Visit note: palletizing cell for a paint filler

The customer fills 20 litre pails on several lines and stacks them by hand. He wants an orange palletizing robot arm on a pedestal, with a gripper that takes four pails at a time. He runs his own cells on two shifts and pays for every repair. We expect to sell 400 sets a year.

**Work**
- Payload 240 kg at the tool flange, gripper included. Reach 3,195 mm from the swing axis.
- Pails weigh up to 30 kg and have 305 mm rims. They stand in a row at 310 mm pitch. The next row nests into the gaps, so the gripper must let go beside pails already laid.
- One round trip in 10 seconds, with a 90° swing each way.
- Pallets may stand on any side, so the arm must cover a full turn.
- No pail may drop if the air fails.

**Fits into**
- The arm's foot stands 700 mm above the floor, as in his other cells. Floor space is 1.6 m square at most.
- Tool flange to ISO 9409-1-160-11-M12, because he owns other tools.
- Three-phase 400 V and air at 6 bar. The control cabinet stands apart and is not ours.
- His fork truck must lift the arm: tines 120 x 50 mm, 580 mm between centres. The complete set stays under 1,800 kg.

**Surroundings**
- Paint dust and hosing down: IP65. Hall temperature 0 to 55 °C.

**Upkeep**
- His fitters want to change any motor within two hours without taking the arm apart, and to swap the gripper without setting it up again.

**Money**
- Works cost of no more than €40,000 a set, without the cabinet. He compares repair bills as well as prices, so few kinds of spare part count in our favour.

---

**1. What the loaded arm asks of its joints**

The worst case is 240 kg at full reach. The payload alone loads the shoulder with 240 × 9.81 × 2.85 m = 6.7 kN m, and the elbow with 240 × 9.81 × 1.50 m = 3.5 kN m. With the arm's own weight I estimate 12.7 and 5.3 kN m. The wrist hinge carries 240 × 9.81 × 0.28 m = 660 N m, plus its own weight.

**2. A hinged arm with a powered wrist**

A gantry covering the same circle would need a span of 2 × 3.195 = 6.4 m, with posts far outside the 1.6 m square. A hinged arm on a turning column fits.

Tie rods could keep the flange level without a wrist motor, but they add two chains of exposed bearings for the owner to replace. I drive the wrist instead, which gives five axes: swing A1, shoulder A2, elbow A3, wrist hinge A5 and tool turn A6. The link arm is 1,350 mm and the forearm 1,220 mm. The shoulder stands 350 mm out and the flange axis 280 mm past the wrist.

**3. Two motor sizes for five axes**

To limit cost and spares, A1 to A3 share a 36 N m servomotor, and A5 and A6 an 11 N m one. All have brakes. Bought cycloidal reducers contain the joint bearings, as preloaded angular-contact pairs.

| Axis | Ratio | Lasting torque, N m | Reducer peak, N m | Speed, °/s |
|---|---|---|---|---|
| A1 | 220 | 3,900 | 9,750 | 105 |
| A2 | 238 | 7,000 | 17,500 | 101 |
| A3 | 224 | 4,900 | 12,250 | 107 |
| A5 | 144 | 1,330 | 4,000 | 173 |
| A6 | 102 | 940 | 2,450 | 242 |

- A1 lifts no weight. Its drive works against inertia, which I take as 4,000 kg m² at full reach. 9,750 / 4,000 = 2.4 rad/s², so a 90° swing takes about 1.6 s.
- A6 turns about 20 kg m² of gripper and pails, and 940 / 20 gives 47 rad/s².
- A3 is short by 400 N m at full reach and full payload. With 120 kg of pails and a gripper of about 33 kg it needs about 4.0 kN m, which is inside its rating. That kept the elbow slim, but before release A3 must take A2's 7,000 N m reducer. The elbow grows wider and heavier, so A2's load has to be worked out again.

**4. A gas-loaded cylinder at the shoulder**

Without help, A2 would need a reducer 12.7 / 7.0 = 1.8 times as strong. A pulling hydraulic cylinder with two nitrogen accumulators gives 39 kN × 0.205 m = 8.0 kN m with the arm down, leaving 4.7 kN m for the drive. If the gas is lost, the brake still holds 60 × 238 = 14.3 kN m, which must be checked against the heavier elbow.

Heat raises the pressure, so a disc bursts at 350 bar. The pull is then 35 MPa × 1,810 mm² = 63 kN. The overhung 50 mm rear pin sees 63 kN × 47 mm / 12,270 mm³ = 241 MPa, which case-hardened steel bears: at this size its core yields at about 440 MPa. The one weld on the cylinder lies on the dry side of the piston.

**5. Iron up to the elbow, aluminium beyond**

Base, column and link arm are ductile iron. It is cheaper than aluminium, and the cylinder helps to carry the link arm. Forearm and wrist frame load the elbow, which has no such help, so they are A356-T6. All five are sand castings: 400 a year pays for patterns, and cores make the hollow arms in one piece. Walls are about 13 mm in the link arm and 11 mm in the forearm.

**6. Turning past a full circle**

A fixed stop would block the swing by its own width plus that of the lug that hits it. Here the lug pushes a slider 60 mm either way along a track, until it meets a polyurethane buffer at 186°. The axis works over ±185°. A2 and A3 have fixed stops.

**7. Hooks under the rims**

Suction cups let go when the air fails. Steel fingers hook under each rim instead, four to a pail. The hook rises 1 mm toward its tip, so weight draws it shut, and check valves hold the jaws. The jaws open 25 mm each. The fingers then clear their own pail's rim by 2.5 mm, and a nested row laid with 5 mm between rims by about 5 mm.

Two slotted beams carry five equal plates, four for the grippers and one for the valves. A ring and a diamond pin locate the gripper on the flange.

**8. Cables through the middle**

The harness enters the base from a gasketed connector box. It lies in a loose loop on a polyethylene plate and rises through a 90 mm tube in A1. A half turn spread over 1,680 mm is 107° of twist a metre, and 110° at the end of travel. It then climbs inside the link arm and follows the forearm in conduit. Air and signals cross A6 through a rotary joint in a 60 mm tube.

**9. Pedestal and lifting**

The pedestal is welded from square tube, which needs no pattern. Only the four seats and the pin holes are machined after welding. Pockets of 140 x 80 mm in the base, 584 mm between centres, take the fork tines.

**Making**
- Castings: milled, drilled, then painted with their seats masked.
- Pedestal: tubes sawn, plates laser cut, all welded.
- Tool flange, cable tubes, pins, barrel, gland, piston and rod: turned. The barrel is honed after welding.
- Manifold and drag stop: milled from bar.
- Connector box: laser cut and bent, with a screwed panel and side covers.
- Gripper: profile and bar sawn, plates laser cut, sensor brackets bent.
- Glide plate: routed.
- Cylinder eyes: flame cut and bored. Stop blocks and gauge holders: sawn from bar. Buffers and gaskets: cut from strip and sheet.
- Bought: motors, reducers, bearings, seals, accumulators, air grippers, valves, sensors, connectors.

**Assembly and service**
1. Weld and machine the pedestal; press in its pins and lay in the glide plate.
2. Join base, A1 reducer and column on the bench; bolt them to the pedestal with eight M24.
3. Hang the link arm with its two reducers, then the forearm, then the wrist. Each motor follows its joint's screws.
4. Pin in the cylinder without pressure, then charge it.
5. Fit the box and harness, then the gripper with six M12.
6. Fill the reducers with oil and set each axis zero at its gauge.

A motor comes off without opening its joint's main screws. Its brake leaves with it, so the arm must first be secured against its weight and the cylinder's pull. A2, A3 and A5 must each get a lock for this before the first sale, fit for whatever pose the motor failed in. A2's has to hold against weight or cylinder, whichever wins, the other two against weight alone. On A2, A3 and A5 the oil is drained too, since the gear on the motor's shaft closes the reducer's inner seal.

**Check against the brief**
- Reach: met, 350 + 1,350 cos 5° + 1,220 + 280 = 3,195 mm.
- Payload 240 kg: held within peak torque; missed as a lasting load on A3 at full reach, where reducer life will suffer. The tilting load on the reducers' bearings is still to be confirmed with their supplier.
- Round trip in 10 s: to be tested. Two swings take 3.2 s, leaving 6.8 s.
- Two shifts: reducer life is not worked out. Such swings load A1 with 9,750 N m, 2.5 times its lasting torque, so the life of all five reducers must be reckoned from the real cycle, and the customer asked how many years he expects.
- Release beside laid pails: fits as drawn if the rows are laid with 5 mm between rims; the least clearance is 2.5 mm, at the pail's own rim. The spread of real rims and the arm's placing error come off that; both have to be measured, and the fingers reshaped if too little is left.
- Air failure: hook shape and check valves provide for it; to be tested with full pails.
- Full turn: met, 370°.
- Foot height: met, 700 mm. Floor space: met, 1,440 mm square over the foot plates.
- Tool flange, 400 V and 6 bar: met. Fork tines: they fit; the lift is to be tested.
- Mass: met on the estimate, about 1,550 kg before the elbow grows, which leaves 250 kg for it, the locks and the stops; to be weighed.
- IP65: gaskets and seals provided; to be tested.
- 0 to 55 °C: to be tested. I estimate 308 bar in the cylinder when hot, under the 350 bar disc.
- Motor change in two hours: missed on A2, A3 and A5 until each can be locked in any pose; the time is to be tested on all five axes.
- Gripper swap without setting up: ring and pin provide for it; to be tested.
- Cost: not costed; a costing against the €40,000 is due before release. Iron castings, two motor sizes, stock profile and common plates serve it.

Two more weak spots remain. The harness bends tighter in the base than I would like, so it is a wearing part. Its loop must be widened to the radius that the cables allow in motion, and its life tested, before release. That the stops bear the drives' peak torque is not shown: on A2 it is 17.5 / 0.224 = 78 kN, for which dog, buffer and screws have to be worked out. A run into them at full speed and load damages them, and a struck stop must be replaced. It must still halt the arm, and the swing alone brings 4,000 × 1.83² / 2 = 6.7 kJ, so stops, buffers and the castings that take the blow must be sized for such a run and tested with it before any arm is delivered, and the full turn kept. The model has none of these changes yet: it still shows A3 with its 4,900 N m reducer and slim elbow, no locks on A2, A3 and A5, the tight harness loop, and stops, buffers and castings not sized for a full-speed run.

design.py (build123d, millimetres) builds the pieces and their assembly, and ends with product, the parts list, where each made piece names the folder of its shop programs. Its other words: bodies: what moves as one, the first standing still; joins: how the copies of a body hold; joints: a tree, each at 0 in the pose drawn; loops: pins that close a linkage; couples: gears, screws, belts and cables; followers: pushed along until they touch; springs: their two ends; order: each copy with the way it comes from, and how far; show: about six seconds of the product at work; stands: false if it is held, hung or bolted down; mounted: what a wall, door or bench holds; pushed: stays until it is moved on; yearly: how many are made in a year; spec: the ratings, loads, sizes and flows of such a product; drives: what moves each axis; tools: tool points with their payload; harnesses: wires and cables with their ends, holds and runs, cut to length; tolerances: datums, sizes and fits that matter, by piece. Part 1 of 5:

FILE: design.py
"""Five-axis palletizing robot, 240 kg and 3,195 mm reach, on a pedestal, with a gripper for four pails."""
import functools
import math
from typing import NamedTuple

from build123d import *


# Axes. Each link has its own frame: x along it, y along its hinge, to the robot's left.
PEDESTAL_HEIGHT = 700
SHOULDER_OUT, SHOULDER_UP = 350, 675
LINK_LENGTH, FOREARM_LENGTH = 1350, 1220
WRIST_OUT, FLANGE_DOWN = 280, 250
A1_ANGLE, A2_ANGLE, A3_ANGLE, A6_ANGLE = -3, -108.5, 142.5, 6
A5_ANGLE = -A2_ANGLE - A3_ANGLE  # the flange stays level
A1_RANGE, A2_RANGE, A3_RANGE, A5_RANGE, A6_RANGE = (-185, 185), (-140, -5), (0, 155), (-130, 20), (-350, 350)

# Metric screws: pitch (fine for M14, M18 and M24), ISO 273 clearance hole, ISO 4762 head and key, counterbore
PITCH = {3: 0.5, 4: 0.7, 5: 0.8, 6: 1, 8: 1.25, 10: 1.5, 12: 1.75, 14: 1, 16: 2, 18: 1.5, 24: 2}
CLEAR = {3: 3.4, 4: 4.5, 5: 5.5, 6: 6.6, 8: 9, 10: 11, 12: 13.5, 16: 17.5, 24: 26}
HEAD = {3: 5.5, 4: 7, 5: 8.5, 6: 10, 8: 13, 10: 16, 12: 18, 16: 24}
KEY = {3: 2.5, 4: 3, 5: 4, 6: 5, 8: 6, 10: 8, 12: 10, 16: 14}
SINK = {6: 11, 8: 15, 10: 18, 12: 20, 16: 26}
DRAFT = math.tan(math.radians(1.5))
LEAD_IN = 1
EDGE_BREAK = 0.4  # on the cut edges that a hand meets
STOCK = 3  # on the castings' machined faces
FIT, PILOT_FIT, TUBE_FIT = 0.04, 0.02, 0.16  # off the diameter of pins, of the motors' and reducers' pilots in their H7 registers, and of the cable tubes
PRESS = 0.02  # on the diameter of what is pressed in
DOWEL, DOWEL_LONG = 10, 30  # one is pressed into each reducer's case, and one into its carrier
DOWEL_SLOT_LONG, DOWEL_SLOT_DEEP = 12, 17  # each enters a radial slot, so that it sets the angle while the register centres
WASHER = {10: (10.5, 20, 2), 12: (13, 24, 2.5)}  # ISO 7089, 300 HV
NOSE = 5  # a carrier or a motor stands this far into its seat


class Motor(NamedTuple):
    """AC servomotor on an IEC 60072 flange. z = 0 is the flange's face, and the shaft points along +z."""
    square: float
    length: float
    flange: float
    pilot: float
    circle: float
    screw: int
    screw_length: int
    shaft: float
    shaft_length: float
    gap: float  # diameter of the air gap
    kg: float
    torque: float  # at standstill, without end
    power_socket: tuple
    sold: str

    @property
    def key(self):
        return 10 if self.shaft > 30 else 8


TORQUE_AN_AMP = 1.47  # N m, of a winding whose back EMF is 400 V at 4,500 rpm
EFFICIENCY = 0.84  # of the reducers
M23, M40 = (23, 19, 32), (40, 38, 44)  # angled sockets: thread, height of the axis, and reach of the mouth
MAIN_MOTOR = Motor(192, 260, 14, 180, 215, 12, 35, 32, 58, 104, 29, 36, M40, "AC servomotor 192 square, 7 kW, 36 N m at 24.5 A, 108 N m peak, 4500 rpm, with resolver, thermistor and 24 V holding brake 60 N m")
WRIST_MOTOR = Motor(126, 235, 10, 110, 130, 8, 25, 24, 50, 64, 12, 11, M23, "AC servomotor 126 square, 2.3 kW, 11 N m at 7.5 A, 35 N m peak, 4500 rpm, with resolver, thermistor and 24 V holding brake 13 N m")
MOTOR_CAP = 70
POWER_SOCKET, SIGNAL_SOCKET = (-17, 51), (17, 16)  # aside, and from the motor's rear end


class Reducer(NamedTuple):
    """Two-stage cycloidal reducer. z = 0 is the face that the carrier is screwed to, and +z points into the case's cup"""
    flange: float  # radii
    body: float
    carrier: float
    bore: float
    cranks: float
    sun: float
    flange_from: float  # lengths
    flange_to: float
    bearing: float
    disc: float
    gear: float
    wall: float  # of the link under the carrier
    pins: int
    case_screws: tuple  # count, circle's radius, size, length
    carrier_screws: tuple
    rated: int
    kg: tuple  # case, carrier, disc, crank, main bearing, input gear, centre gear
    motor: Motor
    wheel: float = 0  # hollow units: the centre gear's wheel, the motor's place and the height of its seat
    motor_at: tuple = (0, 0)
    seat: float = 0
    centre_bearing: tuple = ()  # between the centre gear and the casting: bore, outside, width
    foot_bearing: tuple = ()  # the ball bearing in the carrier, on which the centre gear stands

    @property
    def levels(self):
        """Where the first main bearing, the discs, the second main bearing and the spur gears begin."""
        discs = 20 + self.bearing
        second = discs + 2 * self.disc + 5
        return 20, discs, second, second + self.bearing + 8

    @property
    def nose(self):
        """Where the case begins; the output seal sits 1 further in."""
        return 4 if self.wheel else 10

    @property
    def cup(self):
        return self.levels[3] + self.gear + (29 if self.wheel else 5)

    @property
    def spur_stage(self):
        return (self.cranks - self.sun) / self.sun

    @property
    def offset_stage(self):
        return self.wheel / (math.hypot(*self.motor_at) - self.wheel) if self.wheel else 1

    @property
    def ratio(self):
        return round(self.offset_stage * (self.spur_stage * self.pins + bool(self.wheel)))

    @property
    def lasting(self):
        return min(self.rated, round(self.motor.torque * self.ratio * EFFICIENCY, -1))

    @property
    def amps(self):
        """What the axis draws at its lasting torque; its amplifier's thermal limit is set to this."""
        return round(self.lasting / self.ratio / EFFICIENCY / TORQUE_AN_AMP, 1)


A1 = Reducer(235, 200, 172, 58, 112, 66, 37, 62, 20, 20, 14, 37, 56, (24, 218, 12, 45), (18, 144, 16, 55), 3900, (29, 39, 9, 2.1, 2.5, 0.58, 7), MAIN_MOTOR, 140, (-70, 150), 200, (120, 150, 16), (110, 140, 16))
A2 = Reducer(198, 167, 145, 34, 80, 11.5, 15, 40, 18, 21, 12, 44, 40, (24, 183, 12, 45), (20, 120, 16, 45), 7000, (20, 29, 7, 2.4, 1.8, 0.82), MAIN_MOTOR)
A3 = Reducer(165, 137, 119, 32, 66, 10, 14, 36, 15, 17, 11, 42, 40, (20, 151, 12, 40), (20, 105, 12, 45), 4900, (11.7, 18, 3.9, 1.3, 1.1, 0.7), MAIN_MOTOR)
A5 = Reducer(122, 100, 86, 26, 46, 10, 12, 28, 11, 12, 9, 34, 40, (16, 111, 8, 30), (12, 70, 10, 35), 1600, (4.9, 8, 1.5, 0.39, 0.5, 0.49), WRIST_MOTOR)
A6 = Reducer(128, 105, 90, 39, 62, 40, 12, 62, 12, 12, 9, 28, 40, (16, 117, 8, 65), (12, 66, 10, 30), 980, (9.5, 8, 1.35, 0.27, 0.6, 0.53, 3.3), WRIST_MOTOR, 102, (0, 125), 165, (80, 100, 10), (75, 95, 10))
SEAL_CORD, SEAL_GROOVE = 3, (2.5, 4)  # O-ring on each case, ISO 3601 groove
A1_TUBE, A6_TUBE = (100, 90), (66, 60)  # cable tubes, outside and bore
TUBE_RIM, TUBE_RIM_THICK = 13, 5
SET_SCREW_AT = 22  # in each input gear, from the motor's flange
PILOT_DEEP, PINION_WAY, PINION_DEEP = 50, 28, 76  # A1 pilot, and the bores for the offset pinions
PLUG_THREAD, PLUG_RECESS, PLUG_SEAT = 18, 30, (25, 1.5)  # DIN 908 M18 x 1.5, on a spot face to DIN 3852
DRAIN_AT, DRAIN_UP = 135, 16.5  # M10 x 1 drain of the two upright reducers, from the free ring between output seal and main bearing
BEARING_PROUD, BEARING_FLOAT = 2, 0.2  # a centre bearing is this much wider than its seat is deep, and floats this far off the seat's shoulder
ABUTMENT = 2.3  # the centre gear's shoulder on its foot bearing, DIN 5418

# Pedestal
PEDESTAL, TOP_THICK, SEAT_DEEP = 1160, 20, 1
LEG, LEG_WALL, RAIL, RAIL_WALL = 100, 6, 80, 5
LOW_RAIL_AT, CROSS_RAIL_AT = 160, 200
FOOT_PLATE, FOOT_THICK, FOOT_OUT = 300, 15, 40
GUSSET_LONG, GUSSET_SHORT, GUSSET_THICK = 185, 115, 10
LEG_AT = PEDESTAL / 2 - LEG / 2
TOP_UNDER = PEDESTAL_HEIGHT + SEAT_DEEP - TOP_THICK
LOCATOR, LOCATOR_AT = 20, 345
ARM_HOLE = 240  # in the top, to lay the harness in the base

# Base
FOOT, FOOT_CORNER, PAD_FROM, PAD_CORNER, PLATE_UNDER, PLATE_TOP = 830, 60, 220, 50, 8, 30
BOLT_FAR, BOLT_NEAR = 365, 280
BASE_TOP, WING_TOP = 225, 205
FORK_POCKET = (222, 362, 105, 185)  # y from, y to, z from, z to
TOWER_BACK, TOWER_FRONT, TOWER_HALF, TOWER_TOP = -350, -250, 146, 282
# The column's lug pushes the drag stop along a track across the tower, until at 186 degrees it meets the buffer on one of two horns
TRACK_AT, TRACK_WIDE, TRACK_DEEP, HORN_AT, HORN_FRONT, HORN_HIGH = -302, 40, 18, 110, -290, 48
DRAG_BACK, DRAG_FRONT, DRAG_THICK, DRAG_FOOT, DRAG_PLAY = -346, -274, 28, 56, 0.4
A1_PAD, A1_PAD_FRONT, KEEPER_FRONT, KEEPER_THICK = 36, -297, -306, 4
DRAG_TRAVEL = HORN_AT - A1_PAD - DRAG_THICK / 2
STOP_LUG_REACH, STOP_LUG_ROOT, STOP_LUG_TIP, STOP_LUG_UNDER, STOP_LUG_TOP = 300, 46, 28, 4, 46
LUG_BLEND = [(232, 46, 96), (246, 30, 78), (258, 22, 68), (271, 17, 61), (284, 14.5, 54), (296, 11, 45)]  # into the drum, so that a blow of 190 kN bends the lug to under 300 MPa. Rows: x, half width, top
CABLE_IN = 120  # height at which the harness enters the base
GLIDE_PLATE, GLIDE_THICK, GLIDE_HOLE, GLIDE_EDGE, GLIDE_PLAY = (700, 800), 6, 130, 5, 3  # the harness's loop slides on it; it lies between the feet and under the base's rim

# Connector box
BOX_HALF, BOX_BOTTOM, BOX_TOP, BOX_SHEET = 150, 45, 330, 3
BOX_DEEP_BELOW, BOX_DEEP_ABOVE, BOX_RIM = 240, 150, 24
COVER_THICK, GASKET_THICK = 3, 1.5
FOAM_THICK, FOAM_SET = 3, 2  # closed-cell EPDM under the covers and the panel, free and squeezed
BOARD_LONG, BOARD_WIDE, BOARD_THICK, BOARD_UP, BOARD_INSET, STANDOFF = 200, 90, 1.6, 257, 5, 12
ENTRY, ENTRY_BORE = 63, 41  # split EMC cable entry M63 x 1.5
CLINCH = {4: 6.4, 5: 8}  # holes for blind self-clinching nuts

# Column. Rows: x, y from, y to, z from, z to, fullness
DRUM, DRUM_FLAT, DRUM_UNDER, DECK = 240, 237, BASE_TOP + A1.flange_to, BASE_TOP + A1.seat
CHEEK = 30  # the A2 face lies this far right of the middle
COLUMN_ROWS = [(-440, -172, -62, 566, 696, 0.7), (-330, -150, -45, 490, 700, 0.8), (-215, -135, -35, 425, 704, 0.8), (-100, -122, 30, 384, 720, 0.8), (10, -110, 165, 366, 768, 0.78),
               (120, -86, 228, 376, 838, 0.72), (235, -54, 222, 420, 874, 0.62), (350, -40, 165, 482, 878, 0.6), (460, -34, 105, 545, 820, 0.6)]
HAUNCH_ROWS = [(-320, -118, -62, 492, 516), (-214, -127, -30, 392, 470), (-110, -118, -10, 384, 470)]  # under the tail
COLUMN_WALL, SHOULDER, CHEEK_RADIUS = 18, 216, 286
WELL = [(-215, -74, 90), (76, -74, 72), (76, 330, 45), (-215, 330, 45)]  # for the A1 motor and the harness
# A web carries the counterbalance's pull from the tail into the cheek. Its toe is measured from A2, and runs out at 45 degrees behind the rear stop
WEB_KNEE, WEB_HEEL, WEB_HIGH, WEB_LEAN = (-226, -73), (-263, -110), 70, 64
WEB_TOE = [(-310, 225), (-310, -131), (-257, -131), (*WEB_HEEL, 10), WEB_KNEE, (WEB_KNEE[0], 225)]
CHEEK_ROOT = 20  # the cheek's wall where it stands on the deck
POCKET = 142  # radius of the pockets for the A2 and A3 motors
PIVOT_X, PIVOT_Z, TAIL_BOSS, TAIL_LAND, TAIL_FACES = -425, 630, 70, 54, (58, 178)
A1_MOTOR_SCREW, A1_MOTOR_TAP = 30, 19  # short, as the inner hole stands over the centre bearing's seat and the oil
BRACKET_ANGLE, BRACKET_UP = -115, 372
LIMIT_PAD_ANGLE, LIMIT_PAD_UP = -21, 336  # for a stop that limits the swing

# Link arm. Rows: x, z from, z to, inner face, outer face (both measured to the right of the middle), flat share of the outer face toward the back
LINK_ROWS = [(30, -193, 274, 106, 316, 0.92), (160, -194, 240, 104, 320, 0.84), (350, -178, 206, 106, 320, 0.7), (600, -157, 178, 114, 314, 0.6), (850, -148, 166, 126, 310, 0.56),
             (1100, -151, 161, 137, 302, 0.56), (1250, -158, 160, 137, 286, 0.56), (1350, -160, 160, 137, 266, 0.56)]
LINK_PARTING, LINK_WALL = 170, 13
HUB_FACE, HUB_DISC, ELBOW_RECESS, ELBOW_RIM = 182, 188, 224, 272
ELBOW_FACE = 95
EYE_X, EYE_Z, EAR, EAR_FACES, EAR_SLOT = 30, 218, 58, (104, 318), (200, 250)

# Forearm. Rows: x, z from, z to, left face, right face (measured to the right of the middle)
FOREARM_ROWS = [(20, -156, 160, -98, 88), (150, -136, 176, -94, 90), (280, -118, 176, -84, 88), (500, -100, 150, -68, 80), (750, -100, 130, -54, 72), (900, -108, 125, -46, 70), (1080, -120, 123, -42, 68), (1220, -118, 118, -42, 54)]
FOREARM_PARTING, FOREARM_WALL = 15, 11
ELBOW_BACK, WRIST_HUB_FACE = -110, 58
HAND_HOLE_AT, HAND_HOLE = 1044, 100
LOAD_PADS, LOAD_PAD_TOP = (-85, 265), 195

# Swing frame
WRIST_CHEEK = 75  # the A5 face lies this far left of the middle
HOUSING, CHEEK_THICK, CHEEK_BOSS = 132, 44, A5.carrier + 10
A6_FACE = A6.wall - FLANGE_DOWN
HOUSING_UNDER, HOUSING_TOP = A6_FACE + A6.flange_to, A6_FACE + A6.seat
TOOL_FLANGE, TOOL_CIRCLE, TOOL_RECESS, TOOL_PIN, TOOL_PIN_HEAD = 200, 160, 100, 12, 10  # ISO 9409-1-160-11-M12
WRIST_PAD = (160, -100, -112)

# Stops of A2 and A3: the dog's radius and its angle on the link arm. Dogs and blocks are sunk into the castings, which take the blow
A2_DOG, A3_DOG = (224, -138), (194, -10)
DOG, DOG_LONG, DOG_CLEAR, DOG_NOSE, OVERRUN = 36, 82, 3, 32, 1
STOP_LONG, STOP_WIDE, STOP_HIGH, STOP_SUNK, PAD_THICK, LUG_THICK = 60, 44, 33, 12, 25, 56
STOP_PLAY = 1.5  # a block bears on the rear wall of its pocket, and stands clear of the front one

# Mastering gauges: the probe on a cartridge pushes its feeler onto the rim that passes, and finds the bottom of a notch there
MASTERING = {"A1": 0, "A2": -90, "A3": 90, "A5": 0, "A6": 0}
GAUGE_ANGLE = {"A1": 90, "A2": 135, "A3": 190, "A5": -62, "A6": 90}
GAUGE_OUT, GAUGE_UP, A1_GAUGE_SEAT = 15, 21, 23
HOLDER_THICK, HOLDER_WIDE, HOLDER_HIGH = 16, 30, 32
HOLDER_DOWEL, HOLDER_DOWEL_LONG = 4, 40  # two lock each holder, in holes that are reamed through it and its seat once it is set
PROBE_THREAD, PROBE_SHOULDER, CAP_WALL = 14, 12, 1.5  # M14 x 1 on the nose: the probe is screwed against the shoulder, and a cap at all other times
NOTCH_ANGLE, NOTCH_DEEP, FEELER, FEELER_TIP, FEELER_CLEAR = 120, 2, 4, 1, 1.5
CARTRIDGE_STUD, CARTRIDGE_HIGH, SPRING_FROM, SPRING_LONG, SPRING_OUTSIDE, SPRING_WIRE = 14, 22, 4, 14, 6, 0.5
CLIP_GROOVE, CLIP_OUTSIDE, CLIP_THICK = 3.2, 7, 0.6  # DIN 6799

# Counterbalance: z runs from the rear pivot toward the rod's eye, and x points down.
# Its nitrogen is precharged to 140 bar, and oil is filled to 150 bar at 20 C: it pulls 27 kN where it is shortest, and 39 kN (215 bar, 8 kN m) with the link arm down.
# a bursting disc holds heat and overfilling to the accumulators' rating
BURST_BAR = 350
BALANCER_SIDE = 225
FRONT_BEARING, REAR_BEARING = (40, 68, 38), (50, 90, 28)  # sealed roller bearings; the rear one is spherical, as its pin is overhung
PIN, PIN_COLLAR, REAR_PIN_SIZE = FRONT_BEARING[0], 48, REAR_BEARING[0]
PIN_RIM, PIN_HEAD_THICK, PIN_SUNK = 15, 6, 22
PIN_HEAD, PIN_SEAT_END, PIN_WAY = PIN_COLLAR + 2 * PIN_RIM, 150, PIN - 0.8  # past its seat the hole goes on, for a drift
SPACER_SEAT, END_PLAY, THRUST_THICK = EAR_SLOT[0] - 2, 0.3, 1.5
REAR_SHOULDER, CIRCLIP_GROOVE, CIRCLIP_THICK = 78, 93.5, 3  # DIN 472, 90 x 3
BARREL, BORE, MOUTH, ROD = 80, 60, 62, 36  # the oil ways open into the wider mouth, so that no seal passes them squeezed
BARREL_FROM, BORE_TO, BARREL_TO, HEAD_FROM, HEAD_TO = 58, 372, 426, 355, 405
WELD_BEVEL, HONING_RUN_OUT = 6, 4  # at the rear eye, on the dry side of the piston
GLAND_FROM, GLAND_THREAD_FROM, GLAND_FACE, GLAND_TO, GLAND_THREAD, GLAND_PITCH, GLAND_COLLAR = 392, 409, 434, 442, 65, 1.5, 52
HEAD_HIGH, HEAD_WIDE, OIL_WAY_AT, OIL_WAY = 250, 100, (HEAD_FROM + HEAD_TO) / 2, 8
HEAD_BEVEL = 10  # the link arm stays clear of it, leaning back on its stop
# The manifold is a banjo: a lock nut clamps it against a shoulder of the barrel, and an O-ring seals on each side of the oil's waist
HEAD_BORE, HEAD_EDGE, HEAD_SEALS_AT, WAIST_DEEP, WAIST_FLANK = 77, 0.4, 9, 1, 4
HEAD_THREAD, HEAD_PITCH, HEAD_NUT, HEAD_NUT_THICK = 75, 2, 98, 13  # DIN 981 KM 15
PORT_THREAD, PORT_PITCH = 12, 1.5  # DIN 3852 ports of gauge, filling valve and breather
REAR_EYE, REAR_EYE_WIDE, REAR_NECK, REAR_NECK_FROM = 110, 90, 100, 33
BREATHER_AT, AIR_WAY, AIR_WAY_AT = 46, 7, 26
ACCUMULATOR, ACCUMULATOR_LONG, ACCUMULATOR_AT, ACCUMULATOR_STUD = 124, 190, 106, 12  # stud end to DIN 3852
PISTON_LONG, ROD_LONG, ROD_THREAD, EYE_NECK, EYE_WIDE, EYE_HEAD_WIDE, EYE = 30, 386, 24, 80, 45, 28, 96
ROD_FLATS, ROD_FLATS_AT, ROD_FLATS_WIDE = 30, 15, 14  # for a spanner, measured from the eye
ROD_SEAL, WIPER, PISTON_SEAL, GUIDE_RING = (46, 416, 8), (44, 433, 6), (50, -25, 8), (57, -13, 9.7)  # grooves, those of the seals to ISO 5597 and 6195: diameter, start, width
BACK_UP, BELLOWS_LONG = 1.4, 44

# Conduit clamps: bore, and height of the axis above the seat
LARGE_CLAMP, MEDIUM_CLAMP, SMALL_CLAMP = (54, 44), (43, 34), (35, 34)
POST, POST_STUD, SHORT_POST, LONG_POST, BRACKET_THICK = 20, 21, 46, 110, 10

# Gripper: z = 0 is the tool flange's face, and the pails stand in a row along y
GRIPPER_LONG, BEAM_AT, BEAM_WIDE, BEAM_HIGH = 1100, 80, 40, 80
SLOT_LIP, SLOT_DEEP = 4.5, 12.3  # slot 8 of the 40 series
ADAPTER_THICK, ADAPTER_LONG, END_THICK = 20, 330, 8
STATIONS = (-465, -155, 155, 465)
STATION_LONG, STATION_WIDE, STATION_THICK = 250, 80, 10
BEAM_UNDER = -ADAPTER_THICK - BEAM_HIGH
STATION_UNDER = BEAM_UNDER - STATION_THICK
AIR_BODY, JAW_FROM, JAW_THICK, JAW_STROKE = (140, 96, 50), 70, 16, 25
BAR_LONG, BAR_WIDE, BAR_HIGH = 268, 20, 30  # the fingers stand in the gaps between three nested pails, and open stay 5 clear of the row already laid
FINGER_THICK, FINGER_DROP, FINGER_THROAT, FINGER_TIP, FINGER_LIP = 8, 86, -21, -43, -54
VALVE_ISLAND = (96, 70, 46)
SWIVEL, SWIVEL_FLANGE, SWIVEL_FLANGE_THICK, SWIVEL_UNDER, SWIVEL_SEAM, SWIVEL_TOP = 50, 92, 6, -44, 10, 60  # rotary joint for air and signals
SWIVEL_PIN, SWIVEL_PIN_AT, TUBE_SLOT = 6, 14, 10
SENSOR_BEND, SENSOR_TILT, SENSOR_LEG, SENSOR_SHEET, SENSOR_SIZE = -148, 25, 42, 3, (24, 32, 36)  # each sensor looks in under its open jaw, at the pail's lid


# ---------------------------------------------------------------- Sketches and features

def polar(radius, angle, about=(0, 0)):
    return about[0] + radius * math.cos(math.radians(angle)), about[1] + radius * math.sin(math.radians(angle))


def ring(count, radius, start=0.0):
    return [polar(radius, start + 360 * k / count) for k in range(count)]


def corners(u, v):
    return [(u, v), (-u, v), (-u, -v), (u, -v)]


def oblong(u0, u1, v0, v1, radius=0):
    return [(u0, v0, radius), (u1, v0, radius), (u1, v1, radius), (u0, v1, radius)]


def level(z, x=0, y=0):
    return Plane((x, y, z), x_dir=(1, 0, 0), z_dir=(0, 0, 1))


def side(right=0, x=0, z=0):
    """A plane that looks to the robot's right: its u is x and its v is z."""
    return Plane((x, -right, z), x_dir=(1, 0, 0), z_dir=(0, -1, 0))


def behind(plane, offset=0):
    """The plane at that offset, looking the other way."""
    return Plane(plane.offset(offset).origin, x_dir=plane.x_dir, z_dir=-plane.z_dir)


def at(plane, u, v, w=0):
    return Plane(plane.from_local_coords((u, v, w)), x_dir=plane.x_dir, z_dir=plane.z_dir)


def outline(shape, grow=0.0):
    """A sketch: a circle of that radius, or a polygon of corners (u, v) and rounded corners (u, v, radius), grown all round."""
    if not isinstance(shape, list):
        return Face(Wire.make_circle(shape + grow))
    points = [Vector(c[0], c[1]) for c in shape]
    hand = math.copysign(1, sum(points[k - 1].cross(p).Z for k, p in enumerate(points)))
    bends = []
    for k, p in enumerate(points):
        a, b = (points[k - 1] - p).normalized(), (points[(k + 1) % len(points)] - p).normalized()
        half, middle, convex = math.acos(a.dot(b)) / 2, (a + b).normalized(), hand * math.copysign(1, b.cross(a).Z)
        p = p - middle * (convex * grow / math.sin(half))
        r = shape[k][2] + convex * grow if len(shape[k]) > 2 and shape[k][2] else 0
        bends.append([p + a * (r / math.tan(half)), p + middle * (r / math.sin(half) - r), p + b * (r / math.tan(half))] if r > 0 else [p])
    edges = []
    for k, bend in enumerate(bends):
        if (bends[k - 1][-1] - bend[0]).length > 1e-6:
            edges.append(Edge.make_line(bends[k - 1][-1], bend[0]))
        if len(bend) > 1:
            edges.append(Edge.make_three_point_arc(*bend))
    return Face(Wire(edges))


def lobe(a, ra, b, rb):
    """Corners for two circles joined by their tangents."""
    way = math.degrees(math.atan2(b[1] - a[1], b[0] - a[0]))
    flank = math.degrees(math.acos((ra - rb) / math.dist(a, b)))
    ends = ((b, rb, way, flank / 2), (a, ra, way + 180, 90 - flank / 2))
    return [(*polar(r / math.cos(math.radians(half)), tip + s * half, centre), r) for centre, r, tip, half in ends for s in (-1, 1)]


def pad(plane, shape, start, end, mode=Mode.ADD):
    return extrude(plane.offset(start) * outline(shape), amount=end - start, dir=plane.z_dir, mode=mode)


def pocket(plane, shape, start, end):
    return pad(plane, shape, start, end, Mode.SUBTRACT)


def drafted(plane, shape, start, end, parting, mode=Mode.ADD):
    """A boss that widens from both ends toward the parting."""
    heights = [start, parting, end] if start < parting < end else [start, end]
    far = max(abs(h - parting) for h in heights)
    return loft([plane.offset(h) * outline(shape, DRAFT * (far - abs(h - parting))) for h in heights], ruled=True, mode=mode)


def spin(profile, plane=Plane.XY, mode=Mode.ADD):
    """Revolves corners (radius, height) about the plane's normal."""
    through = Plane(plane.origin, x_dir=plane.x_dir, z_dir=-plane.y_dir)
    return revolve(through * outline(list(profile)), Axis(plane.origin, plane.z_dir), mode=mode)


def hexagon(flats):
    return ring(6, flats / math.sqrt(3))


class Holes(NamedTuple):
    """A pattern of holes in a face whose normal points out of the metal."""
    face: Plane
    spots: list
    d: float
    depth: float
    kind: str = "drilled"  # or reamed, tapped (blind), tapped through, flat
    sink: tuple = None  # a counterbore's diameter and depth
    fine: float = None  # a fine thread's pitch

    @property
    def pitch(self):
        return self.fine or PITCH[self.d]

    @property
    def core(self):
        return round(self.d - self.pitch, 1) if "tapped" in self.kind else self.d

    @property
    def drilled(self):
        return self.depth + 2.5 * self.pitch if self.kind == "tapped" else self.depth

    def seats(self, frame, lift=0):
        """Where the heads of its screws bear."""
        return [frame * self.face.location * Pos(u, v, lift - (self.sink[1] if self.sink else 0)) for u, v in self.spots]


def tapped(face, spots, size, depth=None):
    return Holes(face, spots, size, depth or 2 * size + 2, "tapped")


def drill(*patterns):
    for h in patterns:
        profile = [(0, 0), (h.sink[0] / 2, 0), (h.sink[0] / 2, -h.sink[1]), (h.d / 2, -h.sink[1])] if h.sink else [(0, 0), (h.d / 2, 0)]
        profile += [(h.d / 2, -h.depth)]
        if h.kind == "tapped":
            profile += [(h.core / 2, -h.depth), (h.core / 2, -h.drilled), (0, -h.drilled - h.core / 2 / math.tan(math.radians(59)))]
        else:
            profile += [(0, -h.depth)]
        hole = spin(profile, mode=Mode.PRIVATE).solid()
        add([hole.moved(at(h.face, u, v).location) for u, v in h.spots], mode=Mode.SUBTRACT)


def seat(plane, radius, depth):
    """A round register with a lead-in, sunk into the plane."""
    spin([(0, 0), (radius + LEAD_IN, 0), (radius, -LEAD_IN), (radius, -depth), (0, -depth)], plane, Mode.SUBTRACT)


def face_rim(piece, plane):
    """The outer edges of the piece's largest face in that plane."""
    return piece.faces().filter_by(plane).filter_by(lambda face: plane.contains(face.center(), 0.001)).sort_by(SortBy.AREA)[-1].outer_wire().edges()


def notch(plane, radius, angle, start, end):
    """The mastering notch in a rim."""
    half = 2 * NOTCH_DEEP * math.tan(math.radians(NOTCH_ANGLE / 2))
    pocket(Plane(plane.location * Rot(0, 0, angle)), [(radius - NOTCH_DEEP, 0), (radius + NOTCH_DEEP, -half), (radius + NOTCH_DEEP, half)], start, end)


def radial(radius, angle, z):
    """A plane on a cylinder about z that looks outward; its v points up."""
    return Plane((*polar(radius, angle), z), x_dir=(*polar(1, angle + 90), 0), z_dir=(*polar(1, angle), 0))


def evenly(rows, count, start=None, end=None):
    """Rows at even steps, on curves that pass through the given ones and never overshoot them."""
    rates = [[(v - u) / (b[0] - a[0]) for u, v in zip(a, b)] for a, b in zip(rows, rows[1:])]
    slopes = [rates[0], *([2 * p * q / (p + q) if p * q > 0 else 0 for p, q in zip(a, b)] for a, b in zip(rates, rates[1:])), rates[-1]]
    start, end, out = rows[0][0] if start is None else start, rows[-1][0] if end is None else end, []
    for i in range(count):
        x = start + (end - start) * i / (count - 1)
        k = max(j for j in range(len(rows) - 1) if rows[j][0] <= x or j == 0)
        h = rows[k + 1][0] - rows[k][0]
        t = (x - rows[k][0]) / h
        out.append([(1 + 2 * t) * (1 - t) ** 2 * a + t * (1 - t) ** 2 * h * p + t * t * (3 - 2 * t) * b + t * t * (t - 1) * h * q for a, b, p, q in zip(rows[k], rows[k + 1], slopes[k], slopes[k + 1])])
    return out


def arm_section(x, z0, z1, left, right, parting, flats):
    """Across an arm: a flat face on each side, two slanted flanks to each, and soft creases between them."""
    middle, half, edges = (z0 + z1) / 2, (z1 - z0) / 2, []
    for face, shares in zip((left, right), flats):
        lands = []
        for s, flat in zip((1, -1), shares):
            rim, knee, crease, crown = (Vector(x, -parting - (face - parting) * up, middle + s * half * out) for out, up in ((1, 0), (0.96, 0.5), (flat, 1), (0, 1)))
            low, high, land = knee + (crease - knee) * 0.3, knee + (crease - knee) * 0.8, crease + (crown - crease) * 0.2
            edges += [Edge.make_bezier(rim, knee, low), Edge.make_line(low, high), Edge.make_bezier(high, crease, land)]
            lands.append(land)
        edges.append(Edge.make_line(*lands))
    return Face(Wire(edges))


def full_section(x, y0, y1, z0, z1, fullness):
    """Across the column: a rectangle whose corners are rounded over a share of its sides."""
    points, edges = [Vector(x, y, z) for y, z, _ in oblong(y0, y1, z0, z1)], []
    for k, p in enumerate(points):
        before, after = (points[k - 1] - p) * (1.1 - fullness) * 0.95, (points[(k + 1) % 4] - p) * (1.1 - fullness) * 0.95
        edges += [Edge.make_bezier(p + before, p, p + after), Edge.make_line(p + after, points[(k + 1) % 4] - after)]
    return Face(Wire(edges))



BASE = Pos(0, 0, PEDESTAL_HEIGHT)
COLUMN = BASE * Rot(0, 0, A1_ANGLE)
LINK = COLUMN * Pos(SHOULDER_OUT, 0, SHOULDER_UP) * Rot(0, A2_ANGLE, 0)
FOREARM = LINK * Pos(LINK_LENGTH, 0, 0) * Rot(0, A3_ANGLE, 0)
WRIST = FOREARM * Pos(FOREARM_LENGTH, 0, 0) * Rot(0, A5_ANGLE, 0)
TOOL = WRIST * Pos(WRIST_OUT, 0, -FLANGE_DOWN) * Rot(0, 0, A6_ANGLE)

# Each reducer's plane, on the link of its carrier and on the link of its case
A1_PLANE = level(BASE_TOP)
A2_CARRIER, A2_CASE = side(CHEEK, SHOULDER_OUT, SHOULDER_UP), side(CHEEK)
A3_CARRIER, A3_CASE = side(ELBOW_FACE), side(ELBOW_FACE, LINK_LENGTH)
A5_CARRIER, A5_CASE = side(-WRIST_CHEEK), side(-WRIST_CHEEK, FOREARM_LENGTH)
A6_CARRIER, A6_CASE = level(A6.wall), level(A6_FACE, WRIST_OUT)

_eye = (Pos(SHOULDER_OUT - PIVOT_X, 0, SHOULDER_UP - PIVOT_Z) * Rot(0, A2_ANGLE, 0) * Pos(EYE_X, 0, EYE_Z)).position
BALANCER = COLUMN * Pos(PIVOT_X, -BALANCER_SIDE, PIVOT_Z) * Rot(0, math.degrees(math.atan2(_eye.X, _eye.Z)), 0)
ROD_EYE = BALANCER * Pos(0, 0, _eye.length)


def case_spots(g):
    return ring(g.case_screws[0], g.case_screws[1], 180 / g.case_screws[0])


def carrier_spots(g):
    """On A2 and A3 the four places beside the motor's screws stay free."""
    count, radius = g.carrier_screws[:2]
    return [p for k, p in enumerate(ring(count, radius, 0 if g is A5 else 180 / count)) if count != 20 or k % 5 != 2]


def case_holes(g, plane):
    return tapped(behind(plane, g.flange_to), case_spots(g), g.case_screws[2])


def carrier_holes(g, plane):
    """In the aluminium links of A3 and A5 the heads bear on hardened washers, at 230 MPa."""
    size = g.carrier_screws[2]
    sink = (WASHER[size][1] + 1, size + 4) if g in (A3, A5) else (SINK[size], 2 if g is A1 else size + 2)
    return Holes(behind(plane, -g.wall), carrier_spots(g), CLEAR[size], g.wall - NOSE, sink=sink)


def dowel_hole(face, depth):
    return Holes(face, CENTRE, DOWEL, depth, "reamed")


def case_dowel(g, plane):
    return at(plane, g.case_screws[1], 0, g.flange_to)


def carrier_dowel(g, plane):
    return at(plane, -g.cranks, 0, -NOSE)


DOWEL_SLOT = oblong(-DOWEL_SLOT_LONG / 2, DOWEL_SLOT_LONG / 2, -(DOWEL + FIT) / 2, (DOWEL + FIT) / 2, (DOWEL + FIT) / 2)


def case_seat(g, plane, depth):
    """The register for a reducer's case, with the slot for its dowel."""
    seat(behind(plane, g.flange_to), g.body, depth)
    pocket(behind(case_dowel(g, plane)), DOWEL_SLOT, -DOWEL_SLOT_DEEP, 0)


def carrier_seat(g, plane):
    """The register for a reducer's carrier, with the slot for its dowel."""
    seat(plane, g.carrier, NOSE)
    pocket(carrier_dowel(g, plane), DOWEL_SLOT, -DOWEL_SLOT_DEEP, 0)


def centre_seat(g, plane):
    """The centre bearing's seat, with a relief over its inner ring."""
    _, outside, width = g.centre_bearing
    return [(behind(plane, g.cup), outside / 2 - less, width - BEARING_PROUD + more) for less, more in ((0, 0), (4, 1.5))]


def gauge_seat(axis, plane, rim):
    """Where a gauge holder stands: u points away from the joint's axis."""
    return Plane(plane.location * Rot(0, 0, GAUGE_ANGLE[axis]) * Pos(rim + GAUGE_OUT, 0))


def motor_face(g, plane):
    """The face that a motor is screwed to, looking at the motor."""
    return at(plane, *g.motor_at, g.seat) if g.wheel else behind(plane, -g.wall)


def motor_holes(g, plane, depth=None):
    return tapped(motor_face(g, plane), ring(4, g.motor.circle / 2, 45), g.motor.screw, depth)


def tube_spots(tube):
    return ring(3, tube[0] / 2 + TUBE_RIM / 2, 90)


def pin_spots(pin):
    return ring(2, (pin + PIN_RIM) / 2, 90)


def dog_hole(g, plane, dog):
    """So deep that the dog reaches across the whole pad."""
    return Holes(behind(at(plane, *polar(*dog)), g.flange_to), CENTRE, DOG, DOG_LONG + DOG_CLEAR - g.flange_to, "flat")


def dog_nose(g, dog):
    return lobe(polar(g.flange - 25, dog[1]), 52, polar(*dog), DOG_NOSE)


def stop_planes(plane, dog, angles):
    """The two stops of a joint: each plane lies in the middle of the block's seat, with v toward the dog."""
    turns = ((min(angles) - OVERRUN, -1, 0), (max(angles) + OVERRUN, 1, 180))
    return [Plane(plane.location * Rot(0, 0, dog[1] + a) * Pos(dog[0], way * (DOG / 2 + PAD_THICK + STOP_LONG / 2)) * Rot(0, 0, turn)) for a, way, turn in turns]


A2_STOPS, A3_STOPS = stop_planes(A2_CARRIER, A2_DOG, [-a for a in A2_RANGE]), stop_planes(A3_CARRIER, A3_DOG, A3_RANGE)
STOP_SPOTS, CENTRE = [(0, -14.5), (0, 14.5)], [(0, 0)]
HOLDER_SPOTS, HOLDER_DOWEL_SPOTS = corners(3.5, 10.5)[::2], corners(4, 10.5)[1::2]
STOP_POCKET = oblong(-STOP_WIDE / 2 - 6, STOP_WIDE / 2 + 6, -STOP_LONG / 2, STOP_LONG / 2 + STOP_PLAY, 6)
GAUGE_SEATS = {"A1": gauge_seat("A1", A1_PLANE.offset(A1_GAUGE_SEAT), A1.flange), "A2": gauge_seat("A2", A2_CARRIER, A2.flange), "A3": gauge_seat("A3", A3_CARRIER, A3.flange),
               "A5": gauge_seat("A5", A5_CARRIER, A5.flange), "A6": behind(gauge_seat("A6", level(A6.flange_from), TOOL_FLANGE / 2))}


def gauge_dowels(axis):
    return Holes(GAUGE_SEATS[axis], HOLDER_DOWEL_SPOTS, HOLDER_DOWEL, HOLDER_DOWEL_LONG - HOLDER_HIGH + 2, "reamed")


def stop_holes(plane):
    return tapped(plane.offset(-STOP_SUNK), STOP_SPOTS, 16, 29)


def stop_lug(outward):
    """The metal round a stop's pocket; outward is the sign of u that points away from the joint's axis."""
    return lobe((-40 * outward, -18), 72, (0, 10), 46)


# ---------------------------------------------------------------- Castings
# Each has a form (what the pattern shapes) and cores; stock is the metal left on the faces that are machined.

BOLT_SPOTS = corners(BOLT_FAR, BOLT_NEAR) + corners(BOLT_NEAR, BOLT_FAR)
LOCATOR_SPOTS = corners(LOCATOR_AT, LOCATOR_AT)[::2]
TOWER_FACE = Plane((TOWER_BACK, 0, 0), x_dir=(0, -1, 0), z_dir=(-1, 0, 0))
BOX_SPOTS = [(u, v) for u in (-96, 96) for v in (84, 195)]
BOND_SPOT, HORN_TOP = [(110, 140)], TOWER_TOP + HORN_HIGH
KEEPER_SPOTS = [((DRAG_BACK + KEEPER_FRONT) / 2, s * (HORN_AT + TOWER_HALF) / 2) for s in (1, -1)]
TRACK = oblong(TRACK_AT - TRACK_WIDE / 2, TRACK_AT + TRACK_WIDE / 2, -HORN_AT, HORN_AT, 11)
BASE_HOLES = {
    "bolts": Holes(level(PLATE_TOP), BOLT_SPOTS, CLEAR[24], PLATE_TOP, "flat", (48, 2)),
    "locators": Holes(level(PLATE_TOP), LOCATOR_SPOTS, LOCATOR, PLATE_TOP, "reamed"),
    "clamping": Holes(level(PLATE_TOP), corners(392, 165), 8, PLATE_TOP),  # for the mill's table
    "carrier": carrier_holes(A1, A1_PLANE),
    "keeper": tapped(level(HORN_TOP), KEEPER_SPOTS, 8),
    "box": tapped(TOWER_FACE, BOX_SPOTS, 8),
    "earth": tapped(TOWER_FACE, BOND_SPOT, 8, 26),
    "gauge": tapped(GAUGE_SEATS["A1"], HOLDER_SPOTS, 4),
    "gauge dowels": gauge_dowels("A1"),
}


def foot_shape(u, v):
    edge, short = FOOT / 2 - 1, FOOT / 2 - FOOT_CORNER - 1
    return [(u * a, v * b, r) for a, b, r in ((PAD_FROM, PAD_FROM + PAD_CORNER, 10), (PAD_FROM + PAD_CORNER, PAD_FROM, 10), (edge, PAD_FROM, 10), (edge, short, 39), (short, edge, 39), (PAD_FROM, edge, 10))]


def tower_shape(z):
    flare = DRAFT * (TOWER_TOP - z)
    return oblong(TOWER_BACK, TOWER_FRONT + flare, -TOWER_HALF - flare, TOWER_HALF + flare, 6)


def base_form(stock=0):
    edge, short = FOOT / 2, FOOT / 2 - FOOT_CORNER
    with BuildPart() as form:
        spin([(0, 20), (366, 20), (341, 62, 80), (238, 178, 80), (200 + 15 * DRAFT, BASE_TOP - 15, 12), (200 - stock * DRAFT, BASE_TOP + stock), (0, BASE_TOP + stock)])
        pocket(TOWER_FACE, FOOT, -1, 40)
        drafted(Plane.XY, [(*p, 40) for u, v in corners(1, 1) for p in ((u * edge, v * short), (u * short, v * edge))[::u * v]], PLATE_UNDER, PLATE_TOP, PLATE_UNDER)
        for u, v in corners(1, 1):  # feet
            loft([level(z) * outline(foot_shape(u, v), DRAFT * z) for z in (-stock, PLATE_UNDER)])
        for s in (1, -1):  # wings over the fork pockets
            rows = ((PLATE_TOP - 2, 325, 205, 408), (WING_TOP - 12, 196, 126, 392), (WING_TOP - 3, 186, 118, 388), (WING_TOP, 175, 110, 380))
            loft([level(z) * outline([(-root, s * 130, 20), (root, s * 130, 20), (root, s * 205, 40), (tip, s * out, 25), (-tip, s * out, 25), (-root, s * 205, 40)]) for z, root, tip, out in rows], ruled=True)
        loft([level(z) * outline(tower_shape(z)) for z in (PLATE_TOP - 2, HORN_TOP + stock)])
        half = [(-edge, HORN_AT, 0), (HORN_FRONT, HORN_AT, 6), (HORN_FRONT, edge, 0), (0, edge, 0)]  # round the two horns
        loft([level(z) * outline(half + [(x, -y, r) for x, y, r in half[::-1]], -stock * more) for z, more in ((TOWER_TOP + stock, 1.5), (HORN_TOP + 5, 1))], mode=Mode.SUBTRACT)
        drafted(Plane.XY, oblong(-260, -160, -102, 102, 6), PLATE_TOP - 2, WING_TOP - 4, PLATE_UNDER)
        drafted(GAUGE_SEATS["A1"], oblong(-11, 11, -19, 19, 4), WING_TOP - BASE_TOP - A1_GAUGE_SEAT - 2, stock, -BASE_TOP)
        drafted(Plane.XY, oblong(-70, 70, -345, -295, 5), WING_TOP - 2, WING_TOP + 4, PLATE_UNDER)  # pad for the rating plate
    return form.part


def base_cores():
    ceiling = BASE_TOP - A1.wall
    with BuildPart() as cores:
        spin([(0, -30), (340, -30), (338, 22, 10), (325, 52, 60), (226, 164, 60), (196, ceiling, 20), (0, ceiling)])
        pad(Plane.XY, A1_TUBE[0] / 2 + 5, 0, BASE_TOP + 30)
        loft([level(z) * outline(oblong(-u, u, -v, v, 30)) for z, u, v in ((-30, 195, 392), (FORK_POCKET[2] - 16, 160, 382))])
        for s in (1, -1):
            pocket(Plane.YZ, oblong(s * (FORK_POCKET[0] - 10), s * FOOT / 2, FORK_POCKET[2] - 12, BASE_TOP, 24), -340, 340)  # the walls that keep a fork off the harness
            pad(Plane.YZ, oblong(s * FORK_POCKET[0], s * FORK_POCKET[1], *FORK_POCKET[2:], 16), -340, 340)
        pad(TOWER_FACE, oblong(-80, 80, CABLE_IN - 50, 180, 20), -200, 30)  # way for the harness
        pad(TOWER_FACE, oblong(-78, 78, 130, 230, 20), -82, 30)
        pad(TOWER_FACE, oblong(20 - TOWER_HALF, TOWER_HALF - 20, 50, TOWER_TOP - 2 * TRACK_DEEP, 20), -80, -40)
    return cores.part


def make_base():
    with BuildPart() as base:
        add(base_form())
        add(base_cores(), mode=Mode.SUBTRACT)
        carrier_seat(A1, A1_PLANE)
        pocket(level(TOWER_TOP), TRACK, -TRACK_DEEP, 0)
        drill(*BASE_HOLES.values())
        chamfer(face_rim(base, A1_PLANE), EDGE_BREAK)
    return base.part


GLIDE_ARM = PAD_FROM - GLIDE_PLAY
GLIDE_CORNER = [(GLIDE_PLATE[0] / 2, GLIDE_ARM), (GLIDE_ARM + PAD_CORNER, GLIDE_ARM), (GLIDE_ARM, GLIDE_ARM + PAD_CORNER), (GLIDE_ARM, GLIDE_PLATE[1] / 2)]
GLIDE_SHAPE = [(u * x, v * y, 10) for u, v in ((1, 1), (-1, 1), (-1, -1), (1, -1)) for x, y in GLIDE_CORNER[::u * v]]


def make_glide_plate():
    hole, rim = GLIDE_HOLE / 2, GLIDE_HOLE / 2 + 2 * GLIDE_EDGE
    with BuildPart() as plate:
        pad(Plane.XY, GLIDE_SHAPE, 0, GLIDE_THICK)
        spin([(0, 0), (hole, 0), (hole, GLIDE_THICK, GLIDE_EDGE), (rim, GLIDE_THICK), (rim, GLIDE_THICK + 1), (0, GLIDE_THICK + 1)], mode=Mode.SUBTRACT)
    return plate.part


PIVOT = side(0, PIVOT_X, PIVOT_Z)
BRACKET_FACE, LIMIT_PAD = radial(DRUM + 8, BRACKET_ANGLE, BRACKET_UP), radial(DRUM + 8, LIMIT_PAD_ANGLE, LIMIT_PAD_UP)
TAIL_CLAMP = behind(side(36, -250, 510))
A1_MOTOR_PAD = oblong(-97, 97, -97, 97, 18)

COLUMN_HOLES = {
    "case": case_holes(A1, A1_PLANE),
    "A1 motor": motor_holes(A1, A1_PLANE, A1_MOTOR_TAP),
    "tube": tapped(level(DECK - 12), tube_spots(A1_TUBE), 5),
    "carrier": carrier_holes(A2, A2_CARRIER),
    "A2 motor": motor_holes(A2, A2_CARRIER),
    "front stop": stop_holes(A2_STOPS[1]),
    "rear stop": stop_holes(A2_STOPS[0]),
    "gauge": tapped(GAUGE_SEATS["A2"], HOLDER_SPOTS, 4),
    "gauge dowels": gauge_dowels("A2"),
    "limit": tapped(LIMIT_PAD, [(-26, 0), (26, 0)], 16, 24),
    "pin": tapped(behind(PIVOT, TAIL_FACES[0]), pin_spots(REAR_PIN_SIZE), 6),
    "plugs": Holes(level(DECK), [(-160, 5), (20, -165)], PLUG_THREAD, A1.seat - A1.cup, "tapped through", PLUG_SEAT),
    "bracket": tapped(BRACKET_FACE, [(-18, 0), (18, 0)], 8),
    "clamp": tapped(TAIL_CLAMP, CENTRE, 10, 16),
    "upright clamping": Holes(level(DECK - 6), [(-105, 256), (-178, 190)], 8, 40),  # for the mill's table
    "cross clamping": Holes(side(155), [(-330, 620), (-160, 560)], 8, 60),
    "shoulder clamping": Holes(side(10, SHOULDER_OUT, SHOULDER_UP), [polar(SHOULDER + 12, 53)], 8, 24),
}


@functools.cache
def column_casting(stock=0):
    shoulder, (motor_x, motor_y) = side(0, SHOULDER_OUT, SHOULDER_UP), A1.motor_at
    with BuildPart() as room:  # inside the shoulder
        loft([full_section(x, max(y0, -CHEEK) + COLUMN_WALL + 14, y1 - COLUMN_WALL, max(z0, DECK - 10) + COLUMN_WALL, min(z1, SHOULDER_UP + A2.flange - 4) - COLUMN_WALL, n) for x, y0, y1, z0, z1, n in evenly(COLUMN_ROWS, 6, 20, 290)])
        pad(Plane.XY, oblong(40, 165, CHEEK_ROOT - CHEEK, 140, 25), DECK + 2, 560)
        pocket(shoulder, POCKET + COLUMN_WALL + 4, -300, 100)
    with BuildPart() as sweep:  # the room before the cheek, in which the link arm turns
        pad(shoulder, CHEEK_RADIUS, CHEEK + stock, 200)
        loft([at(shoulder, -back, 0, right) * outline(WEB_TOE) for right, back in ((0, 0), (CHEEK + STOCK + 1, 0), (CHEEK + WEB_HIGH, WEB_LEAN))], ruled=True, mode=Mode.SUBTRACT)
    with BuildPart() as casting:
        loft([full_section(*row) for row in evenly(COLUMN_ROWS, 17)])
        spin([(0, CHEEK + 5), (SHOULDER, CHEEK + 5), (SHOULDER, -58, 70), (POCKET + 14, -112, 10), (0, -112)], shoulder)
        pocket(level(SHOULDER_UP, SHOULDER_OUT), 300, A2.flange, SHOULDER + 5)  # a flat to rest on the mill's table
        add(room.part, mode=Mode.SUBTRACT)
        loft([full_section(*row, 0.85) for row in HAUNCH_ROWS], ruled=True)
        loft([full_section(x, y0 + 24, y0 + 190, max(z0, DECK) + 30, z1 - 30, 0.9) for x, y0, y1, z0, z1, n in evenly(COLUMN_ROWS, 5, -372, -90)], mode=Mode.SUBTRACT)  # the tail is a channel
        pocket(Plane.XY, WELL, DECK - 5, 950)
        add(sweep.part, mode=Mode.SUBTRACT)
        pad(A2_STOPS[1], stop_lug(-1), -LUG_THICK, stock)
        pad(shoulder, lobe(polar(190, 46), 40, COLUMN_HOLES["shoulder clamping"].spots[0], 12), -14, 10)
        pad(A2_STOPS[0], oblong(-50, 40, -56, 44, 24), -LUG_THICK, stock)
        pad(GAUGE_SEATS["A2"], 21, -CHEEK, stock)
        pocket(PIVOT, TAIL_BOSS + 6, 0, TAIL_FACES[0] + 8)
        spin([(0, TAIL_FACES[0] - stock), (TAIL_LAND, TAIL_FACES[0] - stock), (TAIL_LAND, TAIL_FACES[0] + 2), (TAIL_BOSS, TAIL_FACES[0] + 4, 14), (TAIL_BOSS, TAIL_FACES[1] - 4, 14),
              (TAIL_LAND, TAIL_FACES[1] - 2), (TAIL_LAND, TAIL_FACES[1] + stock), (0, TAIL_FACES[1] + stock)], PIVOT)
        spin([(0, -90), (21, -90), (16, 0), (0, 0)], TAIL_CLAMP)
        spin([(0, DRUM_UNDER - stock), (DRUM, DRUM_UNDER - stock), (DRUM, DECK - 32, 20), (DRUM - 45, DECK, 30), (0, DECK)])
        pad(level(DECK, motor_x, motor_y), oblong(-118, 104, -104, 116, 30), -42, -6)
        pad(level(DECK, motor_x, motor_y), oblong(24, 54, 70, 116, 5), DRUM_UNDER + 19 - DECK, -40)  # a rib under it, to rest on the mill's table
        pad(level(DECK, motor_x, motor_y), A1_MOTOR_PAD, -10, stock)
        pad(level(DRUM_UNDER), [(DRUM - 20, STOP_LUG_ROOT / 2), (DRUM - 20, -STOP_LUG_ROOT / 2), (STOP_LUG_REACH, -STOP_LUG_TIP / 2, 4), (STOP_LUG_REACH, STOP_LUG_TIP / 2, 4)],
            STOP_LUG_UNDER, STOP_LUG_TOP)  # its flanks meet the drag stop flat
        loft([at(Plane.YZ, 0, DRUM_UNDER, x) * outline(oblong(-half, half, STOP_LUG_UNDER + 1, top, 8)) for x, half, top in LUG_BLEND])
        pad(BRACKET_FACE, oblong(-36, 36, -20, 20, 8), -20, 0)
        pocket(side(DRUM_FLAT, 0, DECK), DRUM, 0, 10)  # a flat for the mill's table
        for k in range(1, A1.case_screws[0]):  # scallops between the screws
            pocket(radial(DRUM, 360 * k / A1.case_screws[0], DRUM_UNDER), oblong(-14, 14, 12, 62, 9), -15, 5)
        pad(LIMIT_PAD, oblong(-54, 46, -40, 36, 10), -32, 0)
        pocket(A1_PLANE, A1.body - stock, 0, A1.flange_to + PILOT_DEEP)
        pocket(A1_PLANE, A1.body - 4, 0, A1.cup)
        pocket(A1_PLANE, [(90, -100, 14), (150, -100, 30), (190, 0, 120), (150, 100, 30), (90, 100, 14)], 0, A1.seat - 20)  # cored out under the shoulder
        pocket(Plane.XY, A1_TUBE[0] / 2 - stock, 0, DECK + 10)
        pocket(motor_face(A1, A1_PLANE), PINION_WAY + 2, A1.cup - A1.seat - 1, 10)
        pocket(A2_CARRIER, POCKET + 3, -400, -A2.wall - 4)
        pocket(A2_CARRIER, POCKET - 8, -400, -A2.wall - stock)
        pocket(A2_CARRIER, A2.bore + 6 - stock, -100, 10)
        pocket(PIVOT, REAR_PIN_SIZE / 2 - stock, 0, 300)
    return casting.part


def make_column():
    with BuildPart() as column:
        add(column_casting())
        carrier_seat(A2, A2_CARRIER)
        case_seat(A1, A1_PLANE, PILOT_DEEP)
        for g, plane in ((A1, A1_PLANE), (A2, A2_CARRIER)):
            seat(motor_face(g, plane), g.motor.pilot / 2, NOSE)
        pocket(level(DECK), A1_TUBE[0] / 2 + TUBE_RIM + 0.5, -12, 0)
        for step in centre_seat(A1, A1_PLANE):
            seat(*step)
        for stop in A2_STOPS:
            pocket(stop, STOP_POCKET, -STOP_SUNK, 0)
        drill(*COLUMN_HOLES.values())
        chamfer(face_rim(column, level(DRUM_UNDER)), EDGE_BREAK)
        chamfer(face_rim(column, A2_CARRIER).filter_by(lambda edge: edge.center().X > SHOULDER_OUT - A2.carrier_screws[1]), EDGE_BREAK)  # the cheek's front
    return column.part


EAR_PLANE = side(0, EYE_X, EYE_Z)
LINK_BOSSES, LINK_BOSS_TOP = [(x, z) for x in (525, 690) for z in (-25, 105)], 324  # for a second dress pack
LINK_HOLES = {
    "A2 case": case_holes(A2, A2_CASE),
    "A3 case": case_holes(A3, A3_CASE),
    "A2 dog": dog_hole(A2, A2_CASE, A2_DOG),
    "A3 dog": dog_hole(A3, A3_CASE, A3_DOG),
    "A2 plugs": Holes(side(HUB_FACE - 4), [polar(146, 125), polar(146, 235)], PLUG_THREAD, HUB_FACE - 4 - CHEEK - A2.cup, "tapped through", PLUG_SEAT),
    "A3 plugs": Holes(side(ELBOW_RECESS - 4, LINK_LENGTH), [polar(90, 70), polar(90, -70)], PLUG_THREAD, ELBOW_RECESS - 4 - ELBOW_FACE - A3.cup, "tapped through", PLUG_SEAT),
    "pin": tapped(EAR_PLANE.offset(EAR_FACES[1] - PIN_SUNK), pin_spots(PIN_COLLAR), 6),
    "low clamp": tapped(side(HUB_DISC, 80, 10), CENTRE, 10, 14),
    "high clamp": tapped(side(ELBOW_RECESS, LINK_LENGTH - A3.body - 8), CENTRE, 10, 14),  # in the hub's wall, outside the oil room
    "dress pack": tapped(side(LINK_BOSS_TOP), LINK_BOSSES, 8, 12),
}
LINK_RIB, LINK_RIB_AT, LINK_RIB_TOP = (600, 1075), 35, 315  # a ridge that rises out of the outer face toward the elbow


def link_beam(wall=0, start=None, end=None, mode=Mode.ADD):
    return loft([arm_section(x, z0 + wall, z1 - wall, inner + wall, outer - wall, LINK_PARTING, ((0.74, 0.74), (flat, 0.52))) for x, z0, z1, inner, outer, flat in evenly(LINK_ROWS, 13, start, end)], mode=mode)


def link_hubs(stock=0, mode=Mode.ADD):
    low, high = CHEEK + A2.flange_to - stock, ELBOW_FACE + A3.flange_to - stock
    spin([(0, low), (A2.flange - stock * DRAFT, low), (A2.flange + 3, LINK_PARTING), (A2.flange, HUB_FACE, 10), (130, HUB_FACE), (124, HUB_DISC), (0, HUB_DISC)], side(), mode)
    spin([(0, high), (A3.flange - stock * DRAFT, high), (A3.flange + 2, LINK_PARTING), (A3.flange - 2, ELBOW_RIM, 28), (0, ELBOW_RIM)], side(0, LINK_LENGTH), mode)


def cup(g, plane):
    """The core that forms the room for a reducer, with its print."""
    return spin([(0, 0), (g.body - STOCK - 1, 0), (g.body - STOCK, g.flange_to - STOCK), (g.body - 6, g.cup, 6), (0, g.cup)], plane)


def pilot_deep(g):
    return g.levels[3] - 2 - g.flange_to


@functools.cache
def link_form(stock=0):
    with BuildPart() as form:
        link_beam()
        spin([(0, LINK_PARTING + 5), (186, LINK_PARTING + 5), (214, 330), (0, 330)], side(0, -78, -14), Mode.SUBTRACT)  # arch of the hood
        link_hubs(stock)
        spin([(0, EAR_FACES[0]), (EAR - 8, EAR_FACES[0], 16), (EAR + 1, LINK_PARTING), (EAR - 9, EAR_FACES[1], 8), (0, EAR_FACES[1])], EAR_PLANE)
        for g, plane, dog in ((A2, A2_CASE, A2_DOG), (A3, A3_CASE, A3_DOG)):  # noses for the dogs
            parting = LINK_PARTING + plane.origin.Y
            drafted(plane, dog_nose(g, dog), g.flange_to - stock, max(parting, DOG_CLEAR + DOG_LONG + 12), parting)
        for x, z in LINK_BOSSES:
            spin([(0, LINK_BOSS_TOP - 34), (26, LINK_BOSS_TOP - 34), (13, LINK_BOSS_TOP, 4), (0, LINK_BOSS_TOP)], side(0, x, z))
        drafted(side(), oblong(278, 288, -55, 85, 4), 312, LINK_BOSS_TOP, 312)  # ledge for the rating plate
        loft([side(right) * outline(lobe((LINK_RIB[0], LINK_RIB_AT), low, (LINK_RIB[1], LINK_RIB_AT), high)) for right, low, high in ((297, 24, 40), (LINK_RIB_TOP, 4, 12))], ruled=True)
        spin([(0, ELBOW_RECESS), (120, ELBOW_RECESS, 10), (129, 310), (0, 310)], side(0, LINK_LENGTH), Mode.SUBTRACT)
        for plugs in (LINK_HOLES["A2 plugs"], LINK_HOLES["A3 plugs"]):
            for u, v in plugs.spots:
                spin([(0, 0), (PLUG_RECESS / 2 - 1, 0), (PLUG_RECESS / 2, 5), (0, 5)], at(plugs.face, u, v), Mode.SUBTRACT)
    return form.part


@functools.cache
def link_cores():
    with BuildPart() as cores:
        link_beam(LINK_WALL, EYE_X + LINK_WALL, LINK_LENGTH - 90)
        link_hubs(mode=Mode.SUBTRACT)
        pocket(side(), lobe((170, 232), 34, (EYE_X, EYE_Z), EAR + 14), 0, 400)
        pad(Plane.YZ, oblong(-266, -ELBOW_RECESS, -48, 48, 12), LINK_LENGTH - 185, LINK_LENGTH - 100)  # mouth at the elbow
        pad(side(0, LINK_LENGTH - 135), 54, ELBOW_RECESS + 14, 320)
        pad(EAR_PLANE, [(-90, -80), (42, -50, 30), (170, 22), (170, 110), (-90, 110)], *EAR_SLOT)  # slot for the rod's eye
        pad(EAR_PLANE, [(76, -10, 10), (170, 34), (170, 110), (10, 110)], BALANCER_SIDE - 39, BALANCER_SIDE + 39)  # and for its bellows
        pad(EAR_PLANE, PIN / 2 - STOCK, EAR_FACES[0] - 5, EAR_FACES[1] + 5)
        cup(A2, A2_CASE)
        cup(A3, A3_CASE)
    return cores.part
